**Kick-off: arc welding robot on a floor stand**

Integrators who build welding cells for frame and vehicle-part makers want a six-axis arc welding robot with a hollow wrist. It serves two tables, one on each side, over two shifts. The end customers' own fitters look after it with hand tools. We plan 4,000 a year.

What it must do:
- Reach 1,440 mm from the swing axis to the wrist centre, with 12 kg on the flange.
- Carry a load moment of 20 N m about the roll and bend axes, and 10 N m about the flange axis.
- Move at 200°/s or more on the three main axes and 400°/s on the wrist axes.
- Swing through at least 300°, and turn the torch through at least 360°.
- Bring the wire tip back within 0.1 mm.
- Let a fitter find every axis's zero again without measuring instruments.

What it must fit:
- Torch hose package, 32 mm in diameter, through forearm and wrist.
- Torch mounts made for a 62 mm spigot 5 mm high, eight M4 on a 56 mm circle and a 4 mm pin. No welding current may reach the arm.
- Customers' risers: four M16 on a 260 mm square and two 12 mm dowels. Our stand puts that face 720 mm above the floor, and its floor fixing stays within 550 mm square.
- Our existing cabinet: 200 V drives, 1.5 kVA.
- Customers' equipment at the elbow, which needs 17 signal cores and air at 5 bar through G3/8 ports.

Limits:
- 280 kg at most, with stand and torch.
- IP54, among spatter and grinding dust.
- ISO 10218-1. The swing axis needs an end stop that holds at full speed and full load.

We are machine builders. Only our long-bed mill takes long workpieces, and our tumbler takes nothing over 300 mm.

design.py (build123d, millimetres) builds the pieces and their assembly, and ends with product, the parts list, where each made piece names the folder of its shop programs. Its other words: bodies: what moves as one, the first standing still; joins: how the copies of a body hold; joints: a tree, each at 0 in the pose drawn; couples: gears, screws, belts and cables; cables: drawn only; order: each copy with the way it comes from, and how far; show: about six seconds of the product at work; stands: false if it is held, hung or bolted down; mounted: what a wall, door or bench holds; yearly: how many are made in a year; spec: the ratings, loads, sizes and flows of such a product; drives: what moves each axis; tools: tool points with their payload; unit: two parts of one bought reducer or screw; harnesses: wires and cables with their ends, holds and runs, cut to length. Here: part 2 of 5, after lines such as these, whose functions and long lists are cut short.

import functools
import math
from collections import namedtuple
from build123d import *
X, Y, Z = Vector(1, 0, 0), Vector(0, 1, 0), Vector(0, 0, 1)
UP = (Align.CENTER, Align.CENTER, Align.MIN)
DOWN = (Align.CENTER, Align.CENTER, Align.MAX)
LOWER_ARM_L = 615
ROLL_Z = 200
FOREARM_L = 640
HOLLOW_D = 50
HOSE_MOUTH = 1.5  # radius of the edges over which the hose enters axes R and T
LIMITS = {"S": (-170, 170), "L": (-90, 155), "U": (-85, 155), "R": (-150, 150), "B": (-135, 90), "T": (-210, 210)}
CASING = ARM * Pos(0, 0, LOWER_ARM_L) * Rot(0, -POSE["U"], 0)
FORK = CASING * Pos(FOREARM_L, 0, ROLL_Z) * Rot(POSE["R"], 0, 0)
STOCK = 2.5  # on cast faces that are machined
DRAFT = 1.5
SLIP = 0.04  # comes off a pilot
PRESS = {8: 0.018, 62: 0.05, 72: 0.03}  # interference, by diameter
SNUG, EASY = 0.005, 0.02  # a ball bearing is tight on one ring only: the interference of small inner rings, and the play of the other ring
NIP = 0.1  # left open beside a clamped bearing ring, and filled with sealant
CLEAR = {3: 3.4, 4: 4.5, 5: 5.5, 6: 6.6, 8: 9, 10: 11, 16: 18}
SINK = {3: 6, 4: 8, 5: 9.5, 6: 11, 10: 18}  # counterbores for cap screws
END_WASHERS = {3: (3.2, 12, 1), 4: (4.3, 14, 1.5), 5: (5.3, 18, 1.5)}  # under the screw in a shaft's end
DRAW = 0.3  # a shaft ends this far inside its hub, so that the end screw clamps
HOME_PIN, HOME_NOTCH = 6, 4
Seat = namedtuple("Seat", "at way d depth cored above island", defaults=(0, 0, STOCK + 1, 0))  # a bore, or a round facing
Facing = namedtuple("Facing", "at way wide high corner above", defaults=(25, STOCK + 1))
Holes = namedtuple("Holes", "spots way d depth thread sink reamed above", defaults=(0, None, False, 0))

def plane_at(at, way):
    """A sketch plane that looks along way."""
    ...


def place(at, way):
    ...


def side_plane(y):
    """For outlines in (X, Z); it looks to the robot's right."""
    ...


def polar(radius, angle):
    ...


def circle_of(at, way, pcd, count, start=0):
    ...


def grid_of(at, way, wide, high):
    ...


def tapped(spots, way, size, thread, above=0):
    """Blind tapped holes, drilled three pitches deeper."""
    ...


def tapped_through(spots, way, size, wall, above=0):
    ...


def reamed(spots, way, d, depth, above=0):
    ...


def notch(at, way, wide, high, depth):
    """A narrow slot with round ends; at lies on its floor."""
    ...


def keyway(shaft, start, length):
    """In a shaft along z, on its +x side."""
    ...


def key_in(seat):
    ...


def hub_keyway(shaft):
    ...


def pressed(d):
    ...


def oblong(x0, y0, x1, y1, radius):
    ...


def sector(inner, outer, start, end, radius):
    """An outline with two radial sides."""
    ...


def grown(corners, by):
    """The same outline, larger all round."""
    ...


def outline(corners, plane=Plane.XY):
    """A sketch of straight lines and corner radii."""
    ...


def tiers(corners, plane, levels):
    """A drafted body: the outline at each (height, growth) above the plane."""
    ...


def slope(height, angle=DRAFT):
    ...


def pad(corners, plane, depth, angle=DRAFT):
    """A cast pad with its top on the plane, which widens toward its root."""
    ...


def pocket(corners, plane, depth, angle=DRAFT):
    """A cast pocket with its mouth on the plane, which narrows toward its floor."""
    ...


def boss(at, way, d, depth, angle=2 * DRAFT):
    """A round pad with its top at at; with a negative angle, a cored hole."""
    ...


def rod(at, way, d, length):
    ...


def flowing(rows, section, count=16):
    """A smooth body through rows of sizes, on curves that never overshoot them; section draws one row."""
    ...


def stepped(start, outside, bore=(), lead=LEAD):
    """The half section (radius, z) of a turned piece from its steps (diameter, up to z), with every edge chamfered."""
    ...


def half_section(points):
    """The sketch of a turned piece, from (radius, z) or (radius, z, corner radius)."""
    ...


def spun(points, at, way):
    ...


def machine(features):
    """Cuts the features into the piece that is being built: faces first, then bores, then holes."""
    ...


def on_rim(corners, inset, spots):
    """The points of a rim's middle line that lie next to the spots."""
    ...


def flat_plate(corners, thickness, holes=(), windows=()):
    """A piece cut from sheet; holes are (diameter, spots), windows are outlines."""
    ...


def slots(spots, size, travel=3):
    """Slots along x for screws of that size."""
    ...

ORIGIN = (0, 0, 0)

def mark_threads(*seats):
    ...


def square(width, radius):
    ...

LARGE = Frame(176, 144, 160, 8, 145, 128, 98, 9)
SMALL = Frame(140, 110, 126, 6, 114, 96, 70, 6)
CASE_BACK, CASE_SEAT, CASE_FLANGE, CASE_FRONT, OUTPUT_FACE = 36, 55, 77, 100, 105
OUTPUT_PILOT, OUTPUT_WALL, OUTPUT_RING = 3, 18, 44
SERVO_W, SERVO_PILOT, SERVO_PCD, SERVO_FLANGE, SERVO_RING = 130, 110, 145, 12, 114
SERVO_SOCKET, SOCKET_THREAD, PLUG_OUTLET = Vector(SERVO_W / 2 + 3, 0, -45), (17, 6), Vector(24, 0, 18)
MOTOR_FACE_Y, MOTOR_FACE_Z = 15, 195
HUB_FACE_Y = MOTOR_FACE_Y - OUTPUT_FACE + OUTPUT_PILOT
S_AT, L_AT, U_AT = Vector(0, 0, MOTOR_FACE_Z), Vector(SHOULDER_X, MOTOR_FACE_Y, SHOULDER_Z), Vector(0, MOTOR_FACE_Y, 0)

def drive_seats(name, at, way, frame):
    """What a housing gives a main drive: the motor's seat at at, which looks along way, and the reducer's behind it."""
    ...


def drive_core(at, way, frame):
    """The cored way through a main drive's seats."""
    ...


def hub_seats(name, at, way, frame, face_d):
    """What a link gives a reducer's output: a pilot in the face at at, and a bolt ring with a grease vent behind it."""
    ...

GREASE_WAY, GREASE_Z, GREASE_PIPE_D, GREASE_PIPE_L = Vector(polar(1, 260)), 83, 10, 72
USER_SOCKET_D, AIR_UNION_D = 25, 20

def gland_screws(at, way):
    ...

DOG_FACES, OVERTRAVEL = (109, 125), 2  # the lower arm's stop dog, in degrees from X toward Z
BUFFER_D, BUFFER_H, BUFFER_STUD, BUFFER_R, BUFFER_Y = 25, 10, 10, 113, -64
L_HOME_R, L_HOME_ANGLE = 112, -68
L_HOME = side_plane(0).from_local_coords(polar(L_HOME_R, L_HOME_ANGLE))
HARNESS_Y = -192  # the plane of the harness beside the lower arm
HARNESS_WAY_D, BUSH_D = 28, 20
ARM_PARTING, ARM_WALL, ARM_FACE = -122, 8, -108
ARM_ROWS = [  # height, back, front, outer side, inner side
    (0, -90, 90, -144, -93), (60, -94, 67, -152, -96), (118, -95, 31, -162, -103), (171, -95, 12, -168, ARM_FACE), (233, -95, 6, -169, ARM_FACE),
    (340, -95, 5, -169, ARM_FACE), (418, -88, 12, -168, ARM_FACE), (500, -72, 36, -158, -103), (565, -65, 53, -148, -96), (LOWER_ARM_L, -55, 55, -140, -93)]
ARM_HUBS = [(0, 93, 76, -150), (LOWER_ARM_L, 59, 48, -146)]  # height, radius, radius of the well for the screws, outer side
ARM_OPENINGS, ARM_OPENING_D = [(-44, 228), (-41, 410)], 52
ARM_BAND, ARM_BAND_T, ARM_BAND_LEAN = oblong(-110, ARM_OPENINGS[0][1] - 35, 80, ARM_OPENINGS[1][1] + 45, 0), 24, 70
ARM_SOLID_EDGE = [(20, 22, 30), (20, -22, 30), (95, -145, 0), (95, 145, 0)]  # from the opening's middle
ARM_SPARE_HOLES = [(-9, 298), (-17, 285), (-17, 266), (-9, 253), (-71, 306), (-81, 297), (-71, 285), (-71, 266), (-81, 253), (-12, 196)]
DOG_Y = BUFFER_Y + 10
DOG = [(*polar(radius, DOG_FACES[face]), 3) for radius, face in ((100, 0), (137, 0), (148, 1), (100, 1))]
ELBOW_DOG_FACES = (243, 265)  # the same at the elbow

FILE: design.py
ELBOW_DOG = [(x, LOWER_ARM_L + z, r) for x, z, r in sector(80, 156, *ELBOW_DOG_FACES, 5)]
BACK_PAD = oblong(-104, 230, -84, 324, 8)
HOLE_PADS = [oblong(-10, 243, 8, 308, 7), oblong(-97, 243, -79, 308, 7)]  # the edges swell round the accessory holes
ARM_BOSS = Vector(20, -99, 508)  # for a cable clip, with a blanking screw
DOG_HOLES = [(0, 114, 121), (0, 135, 121), *((LOWER_ARM_L, radius, angle) for radius in (114, 137) for angle in (248, 260))]  # height of the hub, radius, angle
ARM_MARKS = [Plane(side_plane(DOG_Y).from_local_coords(polar(radius, angle)) + Z * z, x_dir=Plane.XZ.from_local_coords(polar(1, angle)), z_dir=Y)
             for z, radius, angle in ((0, 122, 113), (LOWER_ARM_L, 136, 254))]
U_HOME = Vector(-20, 0, -101)
ARM_PAD_Y, GUARD_X, GUARD_Z, GUARD_L = -172, -42, 305, 120
GUARD_SCREWS = grid_of((GUARD_X, ARM_PAD_Y, GUARD_Z), -Y, 66, 96)
GUARD_PADS = [GUARD_Z + v * (GUARD_L / 2 - 15) for v in (-1, 1)]
ARM_TIES = [Vector(GUARD_X, ARM_PAD_Y, GUARD_Z + v * 40) for v in (-1, 1)]
ARM_CUTS = {
    **hub_seats("L", (0, HUB_FACE_Y, 0), Y, LARGE, 2 * ARM_HUBS[0][1] + 4),
    **hub_seats("U", (0, HUB_FACE_Y, LOWER_ARM_L), Y, SMALL, 2 * ARM_HUBS[1][1] + 4),
    "accessory holes": tapped([(x, ARM_FACE, z) for x, z in ARM_SPARE_HOLES], Y, 6, 12, 0.5),
    "dog holes": tapped([side_plane(DOG_Y).from_local_coords(polar(radius, angle)) + Z * z for z, radius, angle in DOG_HOLES], Y, 4, 8),
    "mark screws": mark_threads(*ARM_MARKS),
    "boss screw": tapped([ARM_BOSS], Y, 6, 12),
    "drains": Holes([(x - 16, ARM_ROWS[4][3], z + v * 9) for x, z in ARM_OPENINGS for v in (-1, 1)], -Y, CLEAR[6], ARM_WALL + 2),
    "guard pad": Facing((GUARD_X, ARM_PAD_Y, GUARD_Z), -Y, 190, GUARD_L + 6),
    "guard screws": tapped(GUARD_SCREWS, -Y, 6, 13),
    "tie mounts": tapped_through(ARM_TIES, -Y, 5, 12),
    "L home pin hole": reamed([L_HOME + Y * (HUB_FACE_Y - 3)], Y, HOME_PIN, HUB_FACE_Y - ARM_PARTING),
    "U home pin hole": reamed([U_HOME + Vector(0, DOG_Y, LOWER_ARM_L)], Y, HOME_PIN, 12),
}


def arm_section(z, back, front, outer, inner, wall=0):
    near, far = slope(inner - ARM_PARTING, 4), slope(outer - ARM_PARTING, 4)
    corners = [(front, ARM_PARTING, 0), (front - near, inner, 9), (back + near, inner, 9), (back, ARM_PARTING, 0), (back + far, outer, 14), (front - far, outer, 14)]
    return outline(grown(corners, -wall), Plane.XY.offset(z))


def arm_room():
    """The hollow, with the two openings that carry its core."""
    with BuildPart() as room:
        add(flowing(ARM_ROWS, functools.partial(arm_section, wall=ARM_WALL)))
        extrude(outline(oblong(-120, 52, 100, LOWER_ARM_L - 42, 0), Plane.XZ), 200, mode=Mode.INTERSECT)
        add([rod(Z * z, -Y, 2 * (well + 12), 200) for z, _, well, _ in ARM_HUBS], mode=Mode.SUBTRACT)
        add([pad(oblong(-110, low, 80, high, 0), side_plane(ARM_FACE - ARM_WALL - 1), 30, 30) for low, high in ((40, 140), (455, 595))], mode=Mode.SUBTRACT)  # a thicker wall under the dogs
        add(pad(ARM_BAND, side_plane(ARM_FACE - ARM_BAND_T), ARM_BAND_T - ARM_WALL + 2, ARM_BAND_LEAN), mode=Mode.SUBTRACT)
        for x, z in ARM_OPENINGS:
            mouth = Vector(x, ARM_FACE + 4, z)
            edge = Solid.extrude(outline(ARM_SOLID_EDGE, Plane.XZ), Y * -80) - rod(ORIGIN, -Y, ARM_OPENING_D - 2, 80)
            add([Pos(mouth) * Rot(0, turn, 0) * edge for turn in (0, 180)], mode=Mode.SUBTRACT)
            add(rod(mouth, -Y, ARM_OPENING_D, ARM_BAND_T + 5))
        add(pad(grown(ELBOW_DOG, -10), side_plane(DOG_Y - 15), ARM_PARTING - DOG_Y + 10, 2))
    return room.part


@functools.cache
def lower_arm_casting():
    face, floor = HUB_FACE_Y + STOCK, HUB_FACE_Y - OUTPUT_PILOT - OUTPUT_WALL - STOCK
    with BuildPart() as arm:
        add(flowing(ARM_ROWS, arm_section))
        add([spun([(0, outer), (r - 1.5, outer, (r - well) / 2), (r, ARM_PARTING), (r - 1.5, face, 4), (0, face)], Z * z, Y) for z, r, well, outer in ARM_HUBS])
        add([spun([(0, -180), (well + 3, -180), (well, floor, 2), (0, floor)], Z * z, Y) for z, _, well, _ in ARM_HUBS], mode=Mode.SUBTRACT)
        add(pad(DOG, side_plane(DOG_Y), ARM_FACE - DOG_Y, 4))
        add(pad(ELBOW_DOG, side_plane(DOG_Y), ARM_FACE - DOG_Y - 1, 2))
        add(pad(sector(80, L_HOME_R + 11, L_HOME_ANGLE - 6, L_HOME_ANGLE + 6, 7), side_plane(HUB_FACE_Y - 3), ARM_PARTING - HUB_FACE_Y + 3, 3))  # ear for the home pin
        add([tiers(corners, side_plane(ARM_PARTING), [(ARM_PARTING - ARM_FACE + 0.6, -0.8), (0, 0), (30, -5)]) for corners in HOLE_PADS])
        add(boss(ARM_BOSS, Y, 14, 8))
        add(pad(BACK_PAD, side_plane(ARM_PARTING - 36), 36, 3))
        add([pad(oblong(GUARD_X - 40, z - 15, GUARD_X + 40, z + 15, 8), side_plane(ARM_PAD_Y - STOCK), 14) for z in GUARD_PADS])
        add(arm_room(), mode=Mode.SUBTRACT)
    return arm.part


def make_lower_arm():
    with BuildPart() as arm:
        add(lower_arm_casting())
        machine(ARM_CUTS.values())
    return arm.part


# Guard over the harness; the hose saddle's plate stands on four posts above it
GUARD_W, GUARD_H, GUARD_FLANGE, GUARD_T = 42, 34, 18, 2
POST_L, POST_STUD = 60, 12
SADDLE_AT, SADDLE_IN, SADDLE_OUT, SADDLE_ARC, SADDLE_W, SADDLE_WALL = (-294, 322), 195, 239, (-68, 48), 40, 2.5
SADDLE_SCREWS = [polar(219, angle) for angle in (23, -41)]
SADDLE_RIBS = (-52, -30, -9, 12, 34)
SADDLE_END_R, SADDLE_END_RIB_R = 213, 201  # a ring and a short rib on the face of each end
SADDLE_PLATE_T = 5
HOSE_D = 32
STRAP_ANGLES, STRAP_W, STRAP_T, STRAP_R = (41, -60), 4.8, 1.3, SADDLE_OUT - 5
SADDLE_PLATE = [(2, 240, 8), (2, 370, 8), (-95, 450, 8), (-112, 422, 6), (-72, 318, 195), (-111, 211, 150), (-163, 167, 6), (-150, 142, 6), (-76, 142, 10)]
POST_END_Y = ARM_PAD_Y - GUARD_T - POST_L
SADDLE_Y = POST_END_Y - SADDLE_PLATE_T


def make_saddle_plate():
    holes = [(CLEAR[6], [(p.X, p.Z) for p in GUARD_SCREWS]), (CLEAR[5], [(SADDLE_AT[0] + x, SADDLE_AT[1] + z) for x, z in SADDLE_SCREWS])]
    return flat_plate(SADDLE_PLATE, SADDLE_PLATE_T, holes)


def make_saddle_post():
    with BuildPart() as post:
        with BuildSketch():
            RegularPolygon(6.5, 6, major_radius=False)
        extrude(amount=POST_L)
        Cylinder(3, POST_STUD, align=DOWN)
        machine([tapped([Z * POST_L], Z, 6, POST_STUD + 2)])
    return post.part


def bow(start, end):
    """The outline of the saddle between two of its ribs or ends."""
    def corner(radius, angle, way):
        rounding, past = (4.5, 3.4) if angle in SADDLE_RIBS else (12, 12)
        return *tuple(Vector(polar(radius, angle - way * 0.9)) + Vector(polar(past + 1.6, angle + way * 89.1)))[:2], rounding

    def middle(radius):
        return *polar(radius / math.cos(math.radians((end - start) / 2 - 0.9)), (start + end) / 2), radius
    return [corner(SADDLE_OUT, start, -1), middle(SADDLE_OUT), corner(SADDLE_OUT, end, 1), corner(SADDLE_IN, end, 1), middle(SADDLE_IN), corner(SADDLE_IN, start, -1)]


def make_hose_saddle():
    mouth, cells = Plane.XY.offset(SADDLE_W), (SADDLE_ARC[0], *SADDLE_RIBS, SADDLE_ARC[1])
    with BuildPart() as saddle:
        add(pocket(bow(*SADDLE_ARC), mouth, SADDLE_W, 0.7))
        fillet(saddle.edges().group_by(Axis.Z)[0], 3)
        for start, end in zip(cells, cells[1:]):
            cell = pocket(grown(bow(start, end), -SADDLE_WALL), mouth, SADDLE_W - SADDLE_WALL, 0.7)
            add(cell.fillet(1, cell.edges().group_by(Axis.Z)[0]), mode=Mode.SUBTRACT)
        add([boss((x, y, 16), Z, 10, 14, 1) for x, y in SADDLE_SCREWS])
        add([boss((x, y, 16), Z, 4, 16, -0.6) for x, y in SADDLE_SCREWS], mode=Mode.SUBTRACT)
        add([rod((p.X - SADDLE_AT[0], p.Z - SADDLE_AT[1], 0), Z, SINK[6], SADDLE_WALL) for p in GUARD_SCREWS[1:3]], mode=Mode.SUBTRACT)  # for the heads of the posts' screws
        for end, way in zip(SADDLE_ARC, (1, -1)):
            add(spun([(3, 0), (3.3, 2), (5.2, 2), (5.5, 0)], polar(SADDLE_END_R, end + way * 2), -Z))
            add(Rot(0, 0, end + way * 4) * pad(oblong(SADDLE_END_RIB_R - 1, -12, SADDLE_END_RIB_R + 1, 12, 0), plane_at(Z * -3, -Z), 3.5, 3))
        with Locations(*[Rot(0, 0, angle) * Pos(STRAP_R - 1.5, 0) for angle in STRAP_ANGLES]):  # slots of the straps
            Box(3, STRAP_W + 1.4, SADDLE_WALL, align=UP, mode=Mode.SUBTRACT)
    return saddle.part


def make_hose_strap():
    """Round the hose and the saddle's back."""
    crest, top = SADDLE_OUT + HOSE_D, SADDLE_W
    inside = [(crest, top, HOSE_D / 2), (STRAP_R, top, 0), (STRAP_R, 0, 0), (crest, 0, top - HOSE_D / 2)]
    with BuildPart() as strap:
        with BuildSketch(Plane.XZ):
            add(outline(grown(inside, STRAP_T)))
            add(outline(inside), mode=Mode.SUBTRACT)
        extrude(amount=STRAP_W / 2, both=True)
        with Locations((SADDLE_OUT + 4, 0, top)):
            Box(7, STRAP_W + 3, 5, align=UP)
    return strap.part


def make_harness_guard():
    w, t, edge = GUARD_W / 2, GUARD_T, GUARD_W / 2 + GUARD_T + GUARD_FLANGE
    hat = [(edge, 0, 0), (edge, t, 0), (w + t, t, t), (w + t, GUARD_H + t, 2 * t), (-w - t, GUARD_H + t, 2 * t), (-w - t, t, t), (-edge, t, 0), (-edge, 0, 0),
           (-w, 0, 2 * t), (-w, GUARD_H, t), (w, GUARD_H, t), (w, 0, 2 * t)]
    with BuildPart() as guard:
        extrude(outline(hat, Plane.XZ), GUARD_L / 2, both=True)
        machine([Holes([(p.X - GUARD_X, p.Z - GUARD_Z, t) for p in GUARD_SCREWS], Z, CLEAR[6] + 0.4, t)])
    return guard.part


# ================================================================ belt stages: HTD 3M, 9 wide
BELT_PITCH, BELT_W, BELT_BACK, BELT_LAND = 3, 9, 0.8, 0.38
PULLEY_FACE, PULLEY_RIM = 9.6, 0.9
Stage = namedtuple("Stage", "driver driven belt")  # teeth
R_STAGE, B_STAGE, T_STAGE = Stage(34, 84, 139), Stage(20, 30, 188), Stage(20, 72, 260)
Servo = namedtuple("Servo", "w length pilot pcd shaft shoulder belt key screw flange")  # shoulder, belt: from the flange; key: its length
ROLL_SERVO, WRIST_SERVO = Servo(60, 94, 50, 70, 14, 4, 14.5, 12, 5, 6.5), Servo(40, 106, 30, 46, 8, 3, 11, 10, 3, 6)
PULLEY_SEAT = 3.5  # from a keyed pulley's middle to the seat of its end washer


def pitch_radius(teeth):
    return teeth * BELT_PITCH / (2 * math.pi)


def belt_layout(stage):
    """Pitch radii, centre distance, and the slant of the straight runs."""
    r1, r2 = pitch_radius(stage.driver), pitch_radius(stage.driven)
    slant = 0
    for _ in range(20):
        centres = (stage.belt * BELT_PITCH - r1 * (math.pi + 2 * slant) - r2 * (math.pi - 2 * slant)) / (2 * math.cos(slant))
        slant = math.asin((r1 - r2) / centres)
    return r1, r2, centres, slant


def belt_point(stage, s, h):
    """The point s along the belt from the top of the driver, h outside the pitch line."""
    r1, r2, centres, slant = belt_layout(stage)
    run, wrap, top = centres * math.cos(slant), r2 * (math.pi - 2 * slant), math.pi / 2 - slant
    if s < run:
        x, r, angle, on = 0, r1, top, s
    elif s < run + wrap:
        x, r, angle, on = centres, r2, top - (s - run) / r2, 0
    elif s < 2 * run + wrap:
        x, r, angle, on = centres, r2, -top, s - run - wrap
    else:
        x, r, angle, on = 0, r1, -top - (s - 2 * run - wrap) / r1, 0
    return x + (r + h) * math.cos(angle) + on * math.sin(angle), (r + h) * math.sin(angle) - on * math.cos(angle)


def stage_places(stage, link, driver, driven, way):
    """Where the belt lies, and its two pulleys, each turned into mesh with it."""
    r1, r2, centres, slant = belt_layout(stage)
    belt = link * Location(Plane(driver, x_dir=Vector(driven) - Vector(driver), z_dir=way))
    first = (BELT_PITCH / 2 - centres * math.cos(slant)) % BELT_PITCH
    return (belt, belt * Rot(0, 0, 90 + math.degrees(BELT_PITCH / 2 / r1 - slant)),
            belt * Pos(centres, 0, 0) * Rot(0, 0, 90 - math.degrees(first / r2 + slant)))


def make_belt(stage):
    r1, r2, centres, slant = belt_layout(stage)
    tooth = [(-0.9, 0), (-0.4, 1.05), (0.4, 1.05), (0.9, 0)]
    a, b = belt_point(stage, 0, BELT_BACK), belt_point(stage, centres * math.cos(slant), BELT_BACK)
    inside = [belt_point(stage, (k + 0.5) * BELT_PITCH + u, -BELT_LAND - depth) for k in range(stage.belt) for u, depth in tooth]
    with BuildPart() as belt:
        with BuildLine(mode=Mode.PRIVATE) as back:
            Line(a, b)
            ThreePointArc(b, (centres + r2 + BELT_BACK, 0), (b[0], -b[1]))
            Line((b[0], -b[1]), (a[0], -a[1]))
            ThreePointArc((a[0], -a[1]), (-r1 - BELT_BACK, 0), a)
        extrude(Pos(0, 0, -BELT_W / 2) * Face(back.wire(), [Wire.make_polygon(inside)]), BELT_W, dir=Z)
    return belt.part


def make_pulley(teeth, bore, flanged=False, hub=None):
    """A stock pulley, centred on z = 0; hub: diameter and the z that it reaches. Only one of each pair is flanged, so that the belt slides on."""
    tip = pitch_radius(teeth) - BELT_LAND - 0.02
    with BuildPart() as pulley:
        groove = [(-1, 0), (-0.55, 1.25), (0.55, 1.25), (1, 0)]
        with BuildSketch():
            Polygon(*[polar(tip - depth, 360 * k / teeth + math.degrees(u / tip)) for k in range(teeth) for u, depth in groove], align=None)
        extrude(amount=PULLEY_FACE / 2, both=True)
        if flanged:
            with Locations(*[(0, 0, v * (PULLEY_FACE + PULLEY_RIM) / 2) for v in (-1, 1)]):
                Cylinder(tip + 2, PULLEY_RIM)
        if hub:
            add(rod(ORIGIN, Z * math.copysign(1, hub[1]), hub[0], abs(hub[1])))
        Cylinder(bore / 2, 40, mode=Mode.SUBTRACT)
    return pulley.part


def make_keyed_pulley(teeth, shaft, screw, hub, flanged=False):
    """A key drives it, and a screw in the shaft's end clamps its hub against a shoulder."""
    with BuildPart() as pulley:
        add(make_pulley(teeth, shaft + 0.01, flanged, hub))
        add([hub_keyway(shaft), rod(Z * PULLEY_SEAT, Z, END_WASHERS[screw][1] + 0.5, PULLEY_FACE)], mode=Mode.SUBTRACT)
    return pulley.part


def make_motor_pulley(stage, servo):
    return make_keyed_pulley(stage.driver, servo.shaft, servo.screw, (1.75 * servo.shaft, servo.shoulder - servo.belt), servo is WRIST_SERVO)


def small_servo_holes(servo):
    return circle_of(ORIGIN, Z, servo.pcd, 4, 45)


def small_sockets(servo):
    """The mouths of the power and the encoder socket: on the roll motor's side, and on the wrist motors' back."""
    if servo is WRIST_SERVO:
        return [Location(Plane((x, 0, -servo.length - 2), x_dir=Y, z_dir=-Z)) for x in (9, -9)]
    return [place((servo.w / 2 + 2, 0, z - servo.length), X) for z in (46, 14)]


def make_small_servo(servo, hole):
    with BuildPart() as motor:
        extrude(outline(square(servo.w, 3)), -servo.flange)
        Cylinder((servo.pilot - SLIP) / 2, 2.5, align=UP)
        with BuildSketch(Plane.XY.offset(-servo.flange)):
            RectangleRounded(servo.w, servo.w, 3)
            with PolarLocations(servo.pcd / 2 + 2, 4, 45):
                Circle(6.5, mode=Mode.SUBTRACT)
        extrude(amount=servo.flange - servo.length)
        for z in (28, 58):  # seams of encoder and brake
            with BuildSketch(Plane.XY.offset(z - servo.length)):
                Rectangle(servo.w + 2, servo.w + 2)
                Rectangle(servo.w - 1.6, servo.w - 1.6, mode=Mode.SUBTRACT)
            extrude(amount=1, mode=Mode.SUBTRACT)
        with Locations(*small_sockets(servo)):
            Box(servo.w / 4 + 6, servo.w / 4 + 6, 6, align=DOWN)
        if servo is ROLL_SERVO:  # it stands in the open, and has sealed sockets like the main motors
            add(small_sockets(servo)[0] * rod(ORIGIN, Z, *SOCKET_THREAD))
        machine([Holes(small_servo_holes(servo), Z, hole, servo.flange)])
        revolve(half_section(stepped(-70, [(servo.shaft + 0.06, -46), (servo.w / 2 + 1, -8), (servo.shaft + 3.06, 3)], lead=0)), Axis.Z, mode=Mode.SUBTRACT)
    return motor.part


def rotor_thread(servo):
    return tapped([Z * (servo.belt + PULLEY_SEAT - DRAW)], Z, servo.screw, 2 * servo.screw + 2)


def make_small_rotor(servo):
    end = rotor_thread(servo)
    with BuildPart() as rotor:
        revolve(half_section(stepped(-69.9, [(servo.shaft, -45), (servo.w / 2, -9), (servo.shaft + 3, servo.shoulder), (servo.shaft, end.spots[0].Z)], lead=0.3)), Axis.Z)
        add(key_in(keyway(servo.shaft, servo.shoulder + 0.5, servo.key)))
        machine([end])
    return rotor.part


# ================================================================ elbow casing
ELBOW_R = 72
FEEDER_PAD_X = -76
ELBOW_BLOCK = [(67, 67, 12), (FEEDER_PAD_X - 2, 67, 16), (FEEDER_PAD_X - 2, -66, 22), (67, -66, 22)]
BARREL_R, BARREL_BACK, BARREL_FRONT, BARREL_BORE, BARREL_RIM_R = 75, 106, 258, 131, 79
ROLL_WALL = (145, 152)  # carries the roll reducer
NECK_ROWS = [(-50, 10, 58, 20), (15, 10, 144, 38), (70, 36, 202, 42), (100, 68, 230, 46), (130, 104, 250, 53), (176, 114, 254, 66)]  # height, back, front, half width
NECK_WALL, NECK_BLEND = 8, 16
NECK_RIB, NECK_RIB_Y = [(20, 60, 0), (72, 60, 0), (72, 90, 0), (20, 90, 10)], 24  # carries the neck's back past the motor's recess into the block
NECK_COVER = [(130, 117, 14), (73, 86, 10), (96, 12, 14), (132, 14, 14), (164, 56, 20)]
NECK_COVER_Y = 50
NECK_COVER_SCREWS = on_rim(NECK_COVER, 6, [(130, 125), (70, 88), (110, 5), (165, 56)])
SIDE_BOX, SIDE_BOX_Y, SIDE_BOX_WALL = oblong(121, 126, 246, 264, 18), -222, 8
SIDE_BOX_SCREWS = on_rim(SIDE_BOX, SIDE_BOX_WALL / 2, [(121, 170), (121, 245), (183, 264), (246, 245), (246, 145), (183, 126)])
GLAND_WAY = Vector(-1, 0, -1).normalized()
CASING_GLAND, GLAND_BOSS_D, GLAND_BOSS_L = Vector(120, HARNESS_Y, 125), 56, 30

ROLL_PAD_X, ROLL_PLATE_T, ROLL_MOTOR_Z = 123, 4, 174  # the pad is sunk, so that the motor clears the lower arm at the end of axis U
ROLL_BELT_X = ROLL_PAD_X - ROLL_PLATE_T + ROLL_SERVO.belt
ROLL_MOTOR_Y = -math.sqrt(belt_layout(R_STAGE)[2] ** 2 - (ROLL_Z - ROLL_MOTOR_Z) ** 2)
ROLL_PAD = Vector(ROLL_PAD_X, ROLL_MOTOR_Y, ROLL_MOTOR_Z)
ROLL_PAD_T, ROLL_PAD_THREAD = 4, 14
ROLL_PLATE_W, ROLL_PLATE_H, ROLL_PLATE_SCREWS = 60, 90, (40, 76)
PULLEY_WAY_D, PULLEY_WAY_CORE_D = 44, 38  # the motor's plate covers it wherever the belt's tension sets the motor
LEAD_OUTLET, LEAD_OUTLET_D = Vector(SIDE_BOX[1][0], -185, 215), 36  # wide enough for the motors' plugs
ROLL_BEARING, ROLL_SEAL = (120, 136, 8), (120, 140, 7.5)  # bore, outside, width
ROLL_SEAL_X = BARREL_FRONT - 8
ROLL_BEARING_X = ROLL_SEAL_X - ROLL_BEARING[2]
ROLL_UNIT_D, ROLL_UNIT_PILOT, ROLL_UNIT_PCD, ROLL_UNIT_L = 128, 100, 114, 42
TOP_LUG_X, TOP_LUG_Z, HOME_TAB_Y = 138, 294, -32
BARREL_PAD_WAY = Vector(0, *polar(1, 18))
BARREL_PAD = plane_at(Vector(BARREL_FRONT - 8, 0, ROLL_Z) + BARREL_PAD_WAY * (BARREL_R + 3), BARREL_PAD_WAY)
REAR_COVER_PCD = 146
CASING_TIE = Vector(176, -180, 247)
# Two pipes lead the roll unit's grease inlet and outlet through the dry belt room, and out of the rear cover.
ROLL_GREASE = {"inlet": (-67.5, 6), "outlet": (112.5, 20)}  # the ways in the roll unit, between its screws: angle and depth
ROLL_PORTS = [polar(ROLL_UNIT_PCD / 2, angle) for angle, _ in ROLL_GREASE.values()]
ELBOW_BUFFER_R, ELBOW_LUG_W, ELBOW_LUG_L = 94, 26, 48
ELBOW_STOPS = [(Rot(0, limit + way * OVERTRAVEL - face, 0), way) for limit, face, way in zip(LIMITS["U"], ELBOW_DOG_FACES[::-1], (-1, 1))]
ELBOW_BUFFER_SEATS = [turn * place((ELBOW_BUFFER_R, BUFFER_Y, way * (slope(ELBOW_LUG_W / 2) - BUFFER_H)), Z * way - Y * slope(1)) for turn, way in ELBOW_STOPS]


def on_roll(x):
    return Vector(x, 0, ROLL_Z)


CASING_CUTS = {
    "U motor face": Facing(U_AT - X * 8, Y, SERVO_W + 22, SERVO_W + 20, 10),
    **drive_seats("U", U_AT, Y, SMALL),
    "neck cover face": Facing((118, NECK_COVER_Y, 62), Y, 100, 106, 10),
    "neck cover screws": tapped([(x, NECK_COVER_Y, z) for x, z in NECK_COVER_SCREWS], Y, 4, 7),
    "home plate screws": tapped_through([(x, HOME_TAB_Y, -102) for x in (-35, -5)], Y, 4, 8),
    "home pin hole": reamed([U_HOME + Y * HOME_TAB_Y], Y, HOME_PIN, 10),
    **{f"buffer {k}": tapped([seat.position], Plane(seat).z_dir, 8, BUFFER_STUD + 2) for k, seat in enumerate(ELBOW_BUFFER_SEATS, 1)},
    "box face": Facing((183, SIDE_BOX_Y, 195), -Y, 160, 170),
    "box screws": tapped([(x, SIDE_BOX_Y, z) for x, z in SIDE_BOX_SCREWS], -Y, 4, 9),
    "barrel front": Seat(on_roll(BARREL_FRONT), X, 2 * BARREL_R + 8, 0, BARREL_BORE),
    "R home notch": notch(on_roll(BARREL_FRONT - 5) + Z * (BARREL_R + 2), X, HOME_NOTCH, 10, 5),
    "seal seat": Seat(on_roll(BARREL_FRONT), X, ROLL_SEAL[1], BARREL_FRONT - ROLL_SEAL_X, BARREL_BORE, 0),
    "bearing seat": Seat(on_roll(ROLL_SEAL_X), X, ROLL_BEARING[1] + SLIP, ROLL_BEARING[2], BARREL_BORE, 0),
    "roll unit face": Seat(on_roll(ROLL_WALL[1]), X, ROLL_UNIT_D + 1.5, 0, ROLL_UNIT_PILOT - 2 * STOCK),
    "roll unit pilot": Seat(on_roll(ROLL_WALL[1]), X, ROLL_UNIT_PILOT, ROLL_WALL[1] - ROLL_WALL[0] + STOCK, ROLL_UNIT_PILOT - 2 * STOCK, 0),
    "barrel back": Seat(on_roll(BARREL_BACK), -X, 2 * BARREL_RIM_R + 3, 0, BARREL_BORE),
    "roll screw face": Seat(on_roll(ROLL_WALL[0]), -X, ROLL_UNIT_PCD + 12, 0, ROLL_UNIT_PILOT - 2 * STOCK),
    "roll unit screws": Holes(circle_of(on_roll(ROLL_WALL[0]), -X, ROLL_UNIT_PCD, 8), -X, CLEAR[5], ROLL_WALL[1] - ROLL_WALL[0] + STOCK),
    "rear cover screws": tapped(circle_of(on_roll(BARREL_BACK), -X, REAR_COVER_PCD, 6, 30), -X, 4, 8),
    "R grease ways": tapped_through([on_roll(ROLL_WALL[0]) + Vector(0, y, z) for y, z in ROLL_PORTS], -X, 8, ROLL_WALL[1] - ROLL_WALL[0]),
    "roll motor pad": Facing(ROLL_PAD, -X, ROLL_PLATE_W + 8, ROLL_PLATE_H + 14, 5, 7),
    "roll pulley way": Seat(ROLL_PAD, -X, PULLEY_WAY_D, 10, PULLEY_WAY_CORE_D, 7),
    "roll plate screws": tapped_through(grid_of(ROLL_PAD, -X, *ROLL_PLATE_SCREWS), -X, 5, ROLL_PAD_THREAD),
    "lead outlet": Holes([LEAD_OUTLET], -X, LEAD_OUTLET_D, SIDE_BOX_WALL + 1, above=2),
    "U grease inlet": Holes([(FEEDER_PAD_X, -12, 0)], -X, 6, 25, 8),
    "feeder pad": Facing((FEEDER_PAD_X, -10, 0), -X, 70, 190),
    "feeder holes": tapped([(FEEDER_PAD_X, -12, z) for z in (-32, 32)], -X, 8, 14),
    "top lug holes": tapped([(TOP_LUG_X, y, TOP_LUG_Z) for y in (-15, 15)], Z, 6, 12, 1),
    "barrel pad holes": tapped([BARREL_PAD.from_local_coords((0, v)) for v in (-16, 0, 16)], BARREL_PAD_WAY, 3, 4),
    "tie mount": tapped([CASING_TIE], -Y, 5, 10),
    "harness way": Holes([CASING_GLAND], GLAND_WAY, LEAD_OUTLET_D, GLAND_BOSS_L),
    "gland screws": tapped(gland_screws(CASING_GLAND, GLAND_WAY), GLAND_WAY, 4, 9),
}


def neck_section(z, back, front, half, wall=0):
    lean, radius = slope(half, 3), 0.62 * half
    corners = [(front, 0, 0), (front - lean, half, radius), (back + lean, half, radius), (back, 0, 0), (back + lean, -half, radius), (front - lean, -half, radius)]
    return outline(grown(corners, -wall), Plane.XY.offset(z))


def neck_and_barrel():
    """The two run into each other in a blend, ahead of the barrel's rim."""
    neck, rim = flowing(NECK_ROWS, neck_section, 12), Plane.YZ.offset(BARREL_BACK + 10)
    with BuildPart() as body:
        add([neck, Solid.make_cylinder(BARREL_R, BARREL_FRONT, Plane(on_roll(50), x_dir=Z, z_dir=X))])
        fillet([edge for edge in body.edges().filter_by(GeomType.BSPLINE) if abs(math.hypot((edge @ 0.5).Y, (edge @ 0.5).Z - ROLL_Z) - BARREL_R) < 0.01], NECK_BLEND)
        split(bisect_by=Plane.YZ.offset(BARREL_FRONT + STOCK), keep=Keep.BOTTOM)
        split(bisect_by=rim)
        add(neck.split(rim, Keep.BOTTOM))
    return body.part


@functools.cache
def casing_casting():
    back, front = BARREL_BACK - STOCK, BARREL_FRONT + STOCK
    seat_y, mouth = MOTOR_FACE_Y - CASE_SEAT - STOCK, side_plane(SIDE_BOX_Y - STOCK)
    with BuildPart() as neck_room:
        add(flowing(NECK_ROWS, functools.partial(neck_section, wall=NECK_WALL), 12))
        extrude(outline(oblong(50, -20, 260, 146, 5), Plane.XZ), 80, both=True, mode=Mode.INTERSECT)
        add([rod(Y * 60, -Y, 2 * ELBOW_R, 120), pad(oblong(0, -40, 77, 84, 16), side_plane(-8), 70)], mode=Mode.SUBTRACT)
        add([rod(on_roll(60), X, 2 * BARREL_R - 1, 210), rod(on_roll(60), X, 180, 59), pad(SIDE_BOX, mouth, -SIDE_BOX_Y - 22)], mode=Mode.SUBTRACT)
        extrude(outline(grown(NECK_COVER, -12), side_plane(NECK_COVER_Y + 5)), 35)
    with BuildPart() as box_room:
        add(pad(grown(SIDE_BOX, -SIDE_BOX_WALL), mouth.offset(1), -SIDE_BOX_Y - 30))
        add(rod(on_roll(ROLL_WALL[0] - STOCK), X, 2 * BARREL_R - 2, 60), mode=Mode.SUBTRACT)
        add(rod(on_roll(ROLL_BEARING_X - 4), X, 2 * BARREL_R - 2, 20), mode=Mode.SUBTRACT)
        add(pad(oblong(CASING_TIE.X - 6, CASING_TIE.Z - 6, CASING_TIE.X + 6, CASING_TIE.Z + 30, 5), side_plane(CASING_TIE.Y), 155), mode=Mode.SUBTRACT)
        add(pad(oblong(-ROLL_PLATE_W / 2 - 8, -ROLL_PLATE_H / 2 - 11, ROLL_PLATE_W / 2 + 8, ROLL_PLATE_H / 2 + 11, 9), plane_at(ROLL_PAD + X * ROLL_PAD_T, X), 4, 45), mode=Mode.SUBTRACT)
        add([boss(spot + X * ROLL_PAD_THREAD, X, 12, ROLL_PAD_THREAD) for spot in CASING_CUTS["roll plate screws"].spots], mode=Mode.SUBTRACT)
    with BuildPart() as casing:
        add(neck_and_barrel())
        add(pad(NECK_COVER, side_plane(NECK_COVER_Y + STOCK), -30, 3))
        add(pad(NECK_RIB, side_plane(NECK_RIB_Y), -NECK_RIB_Y))
        add(pad(oblong(-90, -90, SERVO_W / 2 + 3, SERVO_W / 2 + 10, 10), side_plane(MOTOR_FACE_Y + STOCK), 50, 3), mode=Mode.SUBTRACT)
        add(tiers(ELBOW_BLOCK, Plane.XZ, [(-MOTOR_FACE_Y - STOCK, -0.4), (0, 0.2), (32, -0.8)]))
        add(boss((0, seat_y, 0), -Y, 2 * ELBOW_R - 2, -seat_y, DRAFT))
        add(pad(oblong(-42, -118, 2, -60, 5), side_plane(HOME_TAB_Y), -8))  # home mark
        for turn, way in ELBOW_STOPS:  # the buffers' lugs, and a web under the upper one
            lug = pad(oblong(-ELBOW_LUG_W / 2, -ELBOW_LUG_L / 2, ELBOW_LUG_W / 2, ELBOW_LUG_L / 2, 3), side_plane(BUFFER_Y - ELBOW_LUG_W / 2), ELBOW_LUG_W / 2 - BUFFER_Y)
            add(turn * Pos(ELBOW_BUFFER_R, 0, -way * (BUFFER_H + ELBOW_LUG_L / 2)) * lug)
        add(pad(oblong(20, 55, 60, 85, 4), side_plane(-36), 36))
        add(spun([(0, back), (BARREL_RIM_R, back), (BARREL_RIM_R, back + 15, 2), (BARREL_R - 2, back + 23), (0, back + 23)], on_roll(0), X))
        add(pad(SIDE_BOX, mouth, -SIDE_BOX_Y))
        add(pad(oblong(-ROLL_PLATE_W / 2, -ROLL_PLATE_H / 2, ROLL_PLATE_W / 2, ROLL_PLATE_H / 2, 5), plane_at(ROLL_PAD - X * STOCK, -X), 20))
        add(boss(CASING_GLAND, GLAND_WAY, GLAND_BOSS_D, GLAND_BOSS_L, DRAFT))
        add(pad([(TOP_LUG_X + u * (10 - 1.5 * abs(v)), 26 * u * v, 7 * abs(v)) for u in (1, -1) for v in (-1, 0, 1)], Plane.XY.offset(TOP_LUG_Z), 28, 6))
        add(pad(oblong(-4, -24, 4, 24, 2), BARREL_PAD, 9, 22))
        r, pilot = BARREL_BORE / 2, ROLL_UNIT_PILOT / 2 - STOCK
        wall = (ROLL_WALL[0] - STOCK, ROLL_WALL[1] + STOCK)
        add(spun([(0, back - 16), (BARREL_RIM_R + 2.5, back - 16), (BARREL_RIM_R + 2.5, back), (r, back), (r, wall[0]), (pilot, wall[0]), (pilot, wall[1]), (r, wall[1]), (r, front + 1), (0, front + 1)], on_roll(0), X), mode=Mode.SUBTRACT)
        add(box_room.part, mode=Mode.SUBTRACT)
        add(neck_room.part, mode=Mode.SUBTRACT)
        add(rod(ROLL_PAD - X * 8, X, PULLEY_WAY_CORE_D, 16), mode=Mode.SUBTRACT)
        add(drive_core(U_AT, Y, SMALL), mode=Mode.SUBTRACT)
    return casing.part


def make_casing():
    with BuildPart() as casing:
        add(casing_casting())
        machine(CASING_CUTS.values())
    return casing.part


COVER_T = 2
USER_OUTLET_AT, AIR_OUTLET_AT = (205, 228), (212, 180)
GUIDE_D = 55
SLIM_BEARING, SLIM_SEAL = (55, 72, 9), (55, 63, 5)  # 6811, and a lip seal without a spring
# The rear cover carries the guide tube's end and seals it. It centres itself on that bearing before its screws are tightened
REAR_BEARING_Z, REAR_SEAL_END = 23, 42
REAR_SHOULDER = REAR_BEARING_Z + SLIM_BEARING[2]
DIE_STOCK = 0.6
REAR_COVER_RIM, REAR_COVER_H = 6, 46
# A retainer of spring strip, on four screws, nips the outer ring of each 6811 against its shoulder, also when the warm aluminium lets go of it
RETAINER_BORE, RETAINER_D, RETAINER_T, RETAINER_PCD, RETAINER_EAR = 68, 77, 1, 81, 7
REAR_RETAINER_START, REAR_BOSS_Z, REAR_LUGS_Z, REAR_PORT_Z = 67.5, REAR_BEARING_Z + NIP, 43, 34
REAR_COVER = [(0, 0), (BARREL_RIM_R, 0), (BARREL_RIM_R - 0.7, 24, 10), (36, 37, 3), (35, REAR_COVER_H, 2), (0, REAR_COVER_H)]
REAR_ROOM = [(0, 0), (74.4, 0), (73.6, 22.3, 6), (39.6, 32.8, 1), (39, REAR_BOSS_Z - DIE_STOCK), (35.6, REAR_BOSS_Z - DIE_STOCK), (35.1, REAR_SHOULDER - DIE_STOCK, 1),
             (31.1, REAR_SHOULDER - DIE_STOCK), (30.6, REAR_SEAL_END - DIE_STOCK, 1), (GUIDE_D / 2 + 0.7, REAR_SEAL_END - DIE_STOCK), (GUIDE_D / 2 + 0.5, REAR_COVER_H), (0, REAR_COVER_H)]
REAR_COVER_CUTS = {
    "retainer face": Seat(Z * REAR_BOSS_Z, -Z, RETAINER_PCD + 10, 0, 70, DIE_STOCK + 1),
    "bearing seat": Seat(Z * REAR_BOSS_Z, -Z, SLIM_BEARING[1] - PRESS[SLIM_BEARING[1]], REAR_SHOULDER - REAR_BOSS_Z, 70, 0),
    "seal seat": Seat(Z * REAR_SHOULDER, -Z, SLIM_SEAL[1], REAR_SEAL_END - REAR_SHOULDER, 61, 0),
    "retainer screws": tapped(circle_of(Z * REAR_BOSS_Z, Z, RETAINER_PCD, 4, REAR_RETAINER_START), -Z, 3, 6),
    "screw holes": Holes(circle_of(ORIGIN, Z, REAR_COVER_PCD, 6, 30), -Z, CLEAR[4], REAR_COVER_RIM),
    "pipe holes": Holes([(y, -z, REAR_PORT_Z) for y, z in ROLL_PORTS], Z, GREASE_PIPE_D + 1, 9),
    "hose guide holes": tapped(circle_of(Z * REAR_LUGS_Z, Z, RETAINER_PCD, 4, REAR_RETAINER_START), Z, 4, 9),
}


def make_bearing_retainer():
    with BuildPart() as retainer:
        with BuildSketch():
            Circle(RETAINER_D / 2)
            for turn in (0, 90):
                SlotCenterToCenter(RETAINER_PCD, RETAINER_EAR, turn)
            Circle(RETAINER_BORE / 2, mode=Mode.SUBTRACT)
            with PolarLocations(RETAINER_PCD / 2, 4):
                Circle(CLEAR[3] / 2, mode=Mode.SUBTRACT)
        extrude(amount=RETAINER_T)
    return retainer.part


@functools.cache
def rear_cover_casting():
    well = oblong(REAR_COVER_PCD / 2 - 4.5, -4.5, BARREL_RIM_R + 10, 4.5, 4.4)  # of a screw's head
    lug = oblong(GUIDE_D / 2, -4, RETAINER_PCD / 2 + 4, 4, 3.5)
    turns = [Rot(0, 0, 30 + 60 * k) for k in range(6)]
    with BuildPart() as cover:
        revolve(half_section(REAR_COVER), Axis.Z)
        add([boss(spot, Z, GREASE_PIPE_D + 7, 8) for spot in REAR_COVER_CUTS["pipe holes"].spots])
        add([Rot(0, 0, REAR_RETAINER_START + 90 * k) * pad(lug, Plane.XY.offset(REAR_LUGS_Z), 10, 3) for k in range(4)])
        add([turn * pad(well, Plane.XY.offset(REAR_COVER_RIM), -REAR_PORT_Z) for turn in turns], mode=Mode.SUBTRACT)
        with BuildPart(mode=Mode.SUBTRACT):
            revolve(half_section(REAR_ROOM), Axis.Z)
            add([turn * pad(grown(well, 2.5), Plane.XY, -REAR_PORT_Z) for turn in turns], mode=Mode.SUBTRACT)
            add([boss(spot - Z * DIE_STOCK, -Z, 8, 13, DRAFT) for spot in REAR_COVER_CUTS["retainer screws"].spots], mode=Mode.SUBTRACT)
    return cover.part


def make_rear_cover():
    with BuildPart() as cover:
        add(rear_cover_casting())
        machine(REAR_COVER_CUTS.values())
    return cover.part


def make_neck_cover():
    return flat_plate(NECK_COVER, COVER_T, [(CLEAR[4], NECK_COVER_SCREWS)])


def make_box_cover():
    return flat_plate(grown(SIDE_BOX, 1), COVER_T, [(CLEAR[4], SIDE_BOX_SCREWS), (USER_SOCKET_D + 0.4, [USER_OUTLET_AT]), (AIR_UNION_D + 0.4, [AIR_OUTLET_AT])])


def make_home_plate():
    return flat_plate(oblong(-41, -117, 1, -85, 2), COVER_T, [(CLEAR[4], [(x, z) for x, _, z in CASING_CUTS["home plate screws"].spots])], [oblong(-28, -111, -12, -91, 3)])


ROLL_PLATE_THREADS = tapped_through([p + Z * ROLL_PLATE_T for p in small_servo_holes(ROLL_SERVO)], Z, 4, ROLL_PLATE_T)
ROLL_PLATE_TIE = tapped_through([(0, ROLL_PLATE_H / 2 + 11, ROLL_PLATE_T)], Z, 5, ROLL_PLATE_T)


def roll_plate_blank():
    corners = oblong(-ROLL_PLATE_W / 2, -ROLL_PLATE_H / 2, ROLL_PLATE_W / 2, ROLL_PLATE_H / 2, 5)
    corners[1:1] = [(u * 9, ROLL_PLATE_H / 2 + 21, 4) for u in (1, -1)]
    return flat_plate(corners, ROLL_PLATE_T, [(ROLL_SERVO.pilot + 0.3, [ORIGIN])], slots(grid_of(ORIGIN, Z, *ROLL_PLATE_SCREWS), 5))


def make_roll_motor_plate():
    with BuildPart() as plate:
        add(roll_plate_blank())
        machine([ROLL_PLATE_THREADS, ROLL_PLATE_TIE])
    return plate.part


# Roll unit, shaft and guide tube; z runs forward from the unit's seat
ROLL_UNIT = CASING * place(on_roll(ROLL_WALL[1]), X)
ROLL_OUTPUT = FORK * place((ROLL_WALL[1] - FOREARM_L, 0, 0), X)
R_BELT, R_DRIVER, R_DRIVEN = stage_places(R_STAGE, CASING, (ROLL_BELT_X, ROLL_MOTOR_Y, ROLL_MOTOR_Z), on_roll(ROLL_BELT_X), X)
ROLL_MOTOR = CASING * Location(Plane(ROLL_PAD - X * ROLL_PLATE_T, x_dir=-Y, z_dir=X))
ROLL_INPUT_D, ROLL_INPUT_BORE, ROLL_INPUT_PCD, ROLL_INPUT_END = 72, 57, 65, -11
ROLL_INPUT_NOSE = 60  # runs in the unit's own front seal
ROLL_OUTPUT_D, ROLL_OUTPUT_PCD = 100, 84
ROOT_X = BARREL_FRONT + 1 - FOREARM_L  # the fork's root face
ROOT_PCD, ROOT_PILOT, ROOT_T = 92, 62, 15
SPOOL_D, SPOOL_END = 62, BARREL_FRONT + 1 - ROLL_WALL[1]
SPOOL_FLANGES = (ROLL_UNIT_L + 10, SPOOL_END - 18)  # the wrist motors' leads are coiled between them
LEAD_HOLE_R = 45
# The guide tube's collar is pressed into the roll shaft. It ends short of its seat's floor, so that the shaft's flange closes on the unit
COLLAR_D, COLLAR_SEAT = 62, 3
COLLAR_END = ROLL_UNIT_L + COLLAR_SEAT - DRAW
ROLL_CASE_THREADS = tapped(circle_of(ORIGIN, Z, ROLL_UNIT_PCD, 8), -Z, 5, 12)
ROLL_OUTPUT_THREADS = tapped(circle_of((0, 0, ROLL_UNIT_L), Z, ROLL_OUTPUT_PCD, 6, 30), Z, 6, 11)
ROLL_INPUT_THREADS = tapped(circle_of((0, 0, ROLL_INPUT_END), Z, ROLL_INPUT_PCD, 4), -Z, 3, 8)
ROLL_PULLEY_HUB = ROLL_WALL[1] + ROLL_INPUT_END - ROLL_BELT_X
ROLL_SHAFT = stepped(ROLL_UNIT_L - 2, [(108, SPOOL_FLANGES[0]), (SPOOL_D, SPOOL_FLANGES[1]), (ROLL_BEARING[0] - SLIP, SPOOL_END), (ROOT_PILOT - SLIP, SPOOL_END + 3)],
                     [(ROLL_OUTPUT_D, ROLL_UNIT_L), (COLLAR_D, ROLL_UNIT_L + COLLAR_SEAT), (HOLLOW_D, SPOOL_END + 3)])
ROLL_SHAFT_CUTS = {
    "fork screws": tapped(circle_of((0, 0, SPOOL_END), Z, ROOT_PCD, 6), Z, 6, 12),
    "driver ways": Holes([p for p in circle_of((0, 0, SPOOL_END), Z, ROLL_OUTPUT_PCD, 6, 30) if p.Y < LEAD_HOLE_R - 10], Z, 12, SPOOL_END - SPOOL_FLANGES[1]),
    "lead hole": Holes([(0, LEAD_HOLE_R, SPOOL_END)], Z, BUSH_D, SPOOL_END - SPOOL_FLANGES[1]),
    "unit screws": Holes(circle_of((0, 0, SPOOL_FLANGES[0]), Z, ROLL_OUTPUT_PCD, 6, 30), Z, CLEAR[6], 10, sink=(SINK[6], 6)),
}
GUIDE_TUBE = stepped(BARREL_BACK - REAR_COVER_H - ROLL_WALL[1], [(GUIDE_D - EASY, ROLL_UNIT_L), (pressed(COLLAR_D), COLLAR_END)], [(HOLLOW_D, COLLAR_END)])


def turned(section, cuts=()):
    """A piece of revolution about z, with its holes and flats."""
    with BuildPart() as piece:
        revolve(half_section(section), Axis.Z)
        machine(cuts)
    return piece.part


def make_roll_shaft():
    return turned(ROLL_SHAFT, ROLL_SHAFT_CUTS.values())


def with_mouth(section):
    """The half section of a hollow axis, with the rear edge of its bore rounded for the hose."""
    return [*section[:-2], (HOLLOW_D / 2, section[-1][1], HOSE_MOUTH)]


def make_guide_tube():
    return turned(with_mouth(GUIDE_TUBE))


def make_roll_case():
    bore = [(ROLL_INPUT_D + 0.1, 2), (ROLL_OUTPUT_D + 0.06, ROLL_UNIT_L - 3)]
    with BuildPart() as case:
        add(turned(stepped(-6, [(ROLL_UNIT_PILOT - SLIP, 0), (ROLL_UNIT_D, ROLL_UNIT_L - 3)], bore), [ROLL_CASE_THREADS]))
        for angle, depth in ROLL_GREASE.values():
            mouth = Vector(polar(ROLL_UNIT_PCD / 2, angle))
            add([rod(mouth, Z, 4, depth + 2), rod(mouth + Z * depth, -mouth, 3, 8)], mode=Mode.SUBTRACT)
    return case.part


def make_roll_flexspline():
    return turned(stepped(2.1, [(ROLL_OUTPUT_D - SLIP, ROLL_UNIT_L)], [(96, 24), (ROLL_INPUT_NOSE + 0.1, 31), (ROLL_INPUT_BORE, ROLL_UNIT_L)]), [ROLL_OUTPUT_THREADS])


def make_roll_wave_generator():
    return turned(stepped(ROLL_INPUT_END, [(ROLL_INPUT_D, 4), (95.8, 18), (ROLL_INPUT_NOSE, 30)], [(ROLL_INPUT_BORE, 30)]), [ROLL_INPUT_THREADS])


def make_roll_pulley():
    face = -PULLEY_FACE / 2 - PULLEY_RIM
    with BuildPart() as pulley:
        add(make_pulley(R_STAGE.driven, ROLL_INPUT_BORE, flanged=True, hub=(ROLL_INPUT_D + 5, ROLL_PULLEY_HUB + 2)))
        machine([Seat((0, 0, ROLL_PULLEY_HUB + 2), Z, ROLL_INPUT_D + SLIP, 2), Holes(circle_of((0, 0, face), Z, ROLL_INPUT_PCD, 4), -Z, CLEAR[3], ROLL_PULLEY_HUB - face)])
    return pulley.part


# ================================================================ forearm
FORK_SIDE = [(50, 47, 50), (-165, 80, 600), (-366, 80, 22), (-378, 20, 80), (-362, -38, 32), (-290, -33, 200), (-105, -32, 300), (50, -58, 50)]
FORK_HALF, CHEEK_IN, CHEEK_OUT, CHEEK_PAD, FORK_RIM = 80, 65, 70, 64, 6  # the rim is thick enough to feed the screws' bosses
SIDE_COVER_H, SIDE_COVER_WALL = 11, 3
SIDE_SCREWS = on_rim(FORK_SIDE, 6, [(-366, 66), (-366, -12), (-284, -30), (-198, -30), (-126, -30), (-61, -38), (28, -38), (50, 2), (38, 32), (-49, 60), (-121, 70), (-193, 78), (-278, 80)])
CHANNEL_ROOF = HOLLOW_D / 2 + 1
ROOT_FILLET = 10  # joins each cheek to the root, inside the channel
FORK_OPENING = (-110, 85)  # the straight part ends here, and a half ellipse of this length follows
MOTOR_FLOOR = CHANNEL_ROOF + 4
MOTOR_ROOM = [(-170, 75, 3), (ROOT_X + ROOT_T, 75, 22), (ROOT_X + ROOT_T, MOTOR_FLOOR, 3), (-170, MOTOR_FLOOR, 3)]  # 2.5 clear of the motors
MOTOR_WINDOW = (46, 43)  # milled
WRIST_MOTOR_Z, WRIST_BELT_Y = 52.5, CHEEK_OUT + WRIST_SERVO.belt
B_MOTOR_AT, T_MOTOR_AT = (Vector(-math.sqrt(belt_layout(stage)[2] ** 2 - WRIST_MOTOR_Z ** 2), side * CHEEK_OUT, WRIST_MOTOR_Z) for stage, side in ((B_STAGE, 1), (T_STAGE, -1)))
SERVICE_WINDOWS = {1: (-350, -286), -1: (-270, -210)}
WRIST_PLATE_W, WRIST_PLATE_H, WRIST_PLATE_SCREWS = 66, 40, (54, 14)
BEND_UNIT_D, BEND_UNIT_PILOT, BEND_UNIT_PCD, BEND_UNIT_L = 82, 63, 70, 30
TIP_BOSS_D, TIP_CORE_D = 76, 58
TRUNNION_BEARING_Y = 65.5
TRUNNION_BOSS_Y = TRUNNION_BEARING_Y + SLIM_BEARING[2] - NIP
TIP_BACK, TIP_RETAINER_START = -48, 70  # the right cheek is thicker ahead of this; the retainer's screws stand clear of the belt
HOSE_CLIP_X, HOSE_CLIP_Z = -210, -34  # a tapped boss under each cheek
ROOT = Vector(ROOT_X, 0, 0)
DRIVER_WAYS = [Vector(-181, p.Y, p.Z) for p in circle_of(ROOT, X, ROOT_PCD, 6) if p.Z > MOTOR_FLOOR]  # in line with the two upper root screws


def cheek_cuts(name, side, motor):
    way = Y * side
    return {
        f"{name} cover face": Facing((-165, side * FORK_HALF, 13), way, 470, 170),
        f"{name} cover screws": tapped([(x, side * FORK_HALF, z) for x, z in SIDE_SCREWS], way, 4, 8),
        f"{name} motor pad": Facing(motor, way, WRIST_PLATE_W + 4, MOTOR_WINDOW[1], 5, FORK_HALF - CHEEK_OUT),
        f"{name} motor window": Facing(motor - way * 8, way, *MOTOR_WINDOW, 5, 9),
        f"{name} plate screws": tapped_through(grid_of(motor, way, *WRIST_PLATE_SCREWS), way, 4, 8),
    }


FORK_CUTS = {
    **cheek_cuts("left", 1, B_MOTOR_AT),
    "cap face": Seat((0, CHEEK_OUT, 0), Y, TIP_BOSS_D + 1, 0, TIP_CORE_D, FORK_HALF - CHEEK_OUT),
    "cap pilot": Seat((0, CHEEK_OUT, 0), Y, BEND_UNIT_PILOT, 9, TIP_CORE_D, 0),
    "cap screws": Holes(circle_of((0, CHEEK_OUT, 0), Y, BEND_UNIT_PCD, 8), Y, CLEAR[3], 9),
    **cheek_cuts("right", -1, T_MOTOR_AT),
    "bearing boss": Seat((0, -TRUNNION_BOSS_Y, 0), -Y, RETAINER_D + 1, 0, TIP_CORE_D, FORK_HALF - CHEEK_OUT),
    "belt way": Facing((TIP_BACK / 2 - 2, -TRUNNION_BOSS_Y, 3), -Y, 4 - TIP_BACK, 76, 5),
    "retainer screws": Holes(circle_of((0, -TRUNNION_BOSS_Y - STOCK, 0), -Y, RETAINER_PCD, 4, TIP_RETAINER_START), -Y, 3, STOCK + 7.5, STOCK + 6, (RETAINER_EAR + 1, STOCK), above=4),
    "bearing seat": Seat((0, -TRUNNION_BOSS_Y, 0), -Y, SLIM_BEARING[1] - PRESS[SLIM_BEARING[1]], TRUNNION_BOSS_Y - TRUNNION_BEARING_Y, TIP_CORE_D, 0),
    "bearing shoulder": Seat((0, -TRUNNION_BEARING_Y, 0), -Y, SLIM_BEARING[1] - 5, 4, TIP_CORE_D, 0),
    "cheek pads": Facing((-45, 0, 0), X, 2 * CHEEK_PAD, 110, 10, 90),
    "B home notch": notch((48, CHEEK_PAD + 2, 0), X, 12, HOME_NOTCH, 3),
    "R home notch": notch(ROOT + Vector(5, 0, BARREL_R + 1), -X, HOME_NOTCH, 10, 5),
    "driver ways": tapped_through(DRIVER_WAYS, X, 12, 18),
    "root face": Seat(ROOT, -X, 2 * BARREL_R + 6, 0, HOLLOW_D),
    "root pilot": Seat(ROOT, -X, ROOT_PILOT, 4, HOLLOW_D, 0),
    "root screws": Holes(circle_of(ROOT, X, ROOT_PCD, 6), -X, CLEAR[6], ROOT_T),
    "lead hole": Holes([ROOT + Z * LEAD_HOLE_R], -X, BUSH_D, ROOT_T),
    "hose clip holes": tapped([(HOSE_CLIP_X, side * CHEEK_IN, HOSE_CLIP_Z) for side in (1, -1)], -Z, 6, 9),
}


def fork_gap():
    """The room of hose and wrist: a channel from below, and the opening between the cheeks."""
    start, length = FORK_OPENING
    with BuildPart() as gap:
        extrude(outline([(CHEEK_IN, CHANNEL_ROOF, 24), (-CHEEK_IN, CHANNEL_ROOF, 24), (-CHEEK_IN, -100, 0), (CHEEK_IN, -100, 0)], Plane.YZ.offset(ROOT_X + ROOT_T)), 300)
        extrude(outline(oblong(ROOT_X + ROOT_T, -CHEEK_IN, 0, CHEEK_IN, ROOT_FILLET)), 100, both=True, mode=Mode.INTERSECT)
        with BuildSketch(Plane.XY.offset(-100)), Locations((start, 0)):
            Ellipse(length, CHEEK_IN)
            Rectangle(190, 2 * CHEEK_IN, align=(Align.MIN, Align.CENTER))
        extrude(amount=210)
    return gap.part


def belt_room(side):
    """The pocket in a cheek, between the bosses of the cover's screws."""
    top, motor = FORK_HALF + STOCK, B_MOTOR_AT if side > 0 else T_MOTOR_AT
    with BuildPart() as room:
        add(pocket(grown(FORK_SIDE, -FORK_RIM), side_plane(side * (top + 1)), -side * (top + 1 - CHEEK_OUT), 2))
        add([boss((x, side * (top + 2), z), Y * side, 9, 20) for x, z in SIDE_SCREWS], mode=Mode.SUBTRACT)
        if side > 0:
            add(boss((0, CHEEK_OUT + STOCK, 0), Y, TIP_BOSS_D, 8), mode=Mode.SUBTRACT)
        else:
            add(pad(oblong(TIP_BACK, -70, 60, 70, 0), side_plane(-TRUNNION_BOSS_Y - STOCK), 8, 3), mode=Mode.SUBTRACT)
        add(pad(oblong(-32, -19, 32, 19, 6), plane_at(motor + Y * side * 1.5, Y * side), 3), mode=Mode.SUBTRACT)
    return room.part


def cheek_windows(side):
    """One for the motor of that side, one to reach the plugs of the other."""
    x = (B_MOTOR_AT if side > 0 else T_MOTOR_AT).X
    (x0, x1), (half_w, half_h) = SERVICE_WINDOWS[side], (size / 2 - 1.5 for size in MOTOR_WINDOW)
    return [oblong(x0, WRIST_MOTOR_Z - 21, x1, WRIST_MOTOR_Z + 20, 3), oblong(x - half_w, WRIST_MOTOR_Z - half_h, x + half_w, WRIST_MOTOR_Z + half_h, 4)]


@functools.cache
def fork_casting():
    top = FORK_HALF + STOCK
    with BuildPart() as fork:
        add(tiers(FORK_SIDE, Plane.XZ, [(-top, 0), (0, slope(top, 1.1)), (top, 0)]))
        add(spun([(0, -STOCK), (BARREL_R - 1, -STOCK), (BARREL_R - 1, 9, 4), (BARREL_R - 7, ROOT_T), (0, ROOT_T)], ROOT, X))
        add(fork_gap(), mode=Mode.SUBTRACT)
        add([boss(spot, X, 21, 14) for spot in DRIVER_WAYS])
        add([boss(spot, -Z, 13, 16) for spot in FORK_CUTS["hose clip holes"].spots])
        with BuildPart(mode=Mode.SUBTRACT):
            extrude(outline(MOTOR_ROOM, Plane.XZ), CHEEK_OUT - 7, both=True)
            with BuildSketch(), Locations((FORK_OPENING[0], 0)):
                Ellipse(FORK_OPENING[1] + 6, CHEEK_IN + 6)
            extrude(amount=100, mode=Mode.SUBTRACT)
        for side in (1, -1):
            add(boss((0, side * (CHEEK_PAD - 1.5), 0), Y * -side, BEND_UNIT_D + 2, 4))
            add(belt_room(side), mode=Mode.SUBTRACT)
            for window in cheek_windows(side):
                extrude(outline(window, Plane.XZ), -side * (CHEEK_OUT + 3), mode=Mode.SUBTRACT)
            add(boss(Y * side * (CHEEK_PAD - 3), Y * -side, TIP_CORE_D, 22, DRAFT), mode=Mode.SUBTRACT)
        add(rod(ROOT - X * 5, X, HOLLOW_D + 1, ROOT_T + 6), mode=Mode.SUBTRACT)
    return fork.part


def make_fork():
    with BuildPart() as fork:
        add(fork_casting())
        machine(FORK_CUTS.values())
    return fork.part


SIDE_SCREW_SEAT = 6


def side_cover_holes(hand):
    return Holes([(x, hand * z, SIDE_COVER_H) for x, z in SIDE_SCREWS], Z, CLEAR[4], SIDE_COVER_H, sink=(SINK[4], SIDE_COVER_H - SIDE_SCREW_SEAT))
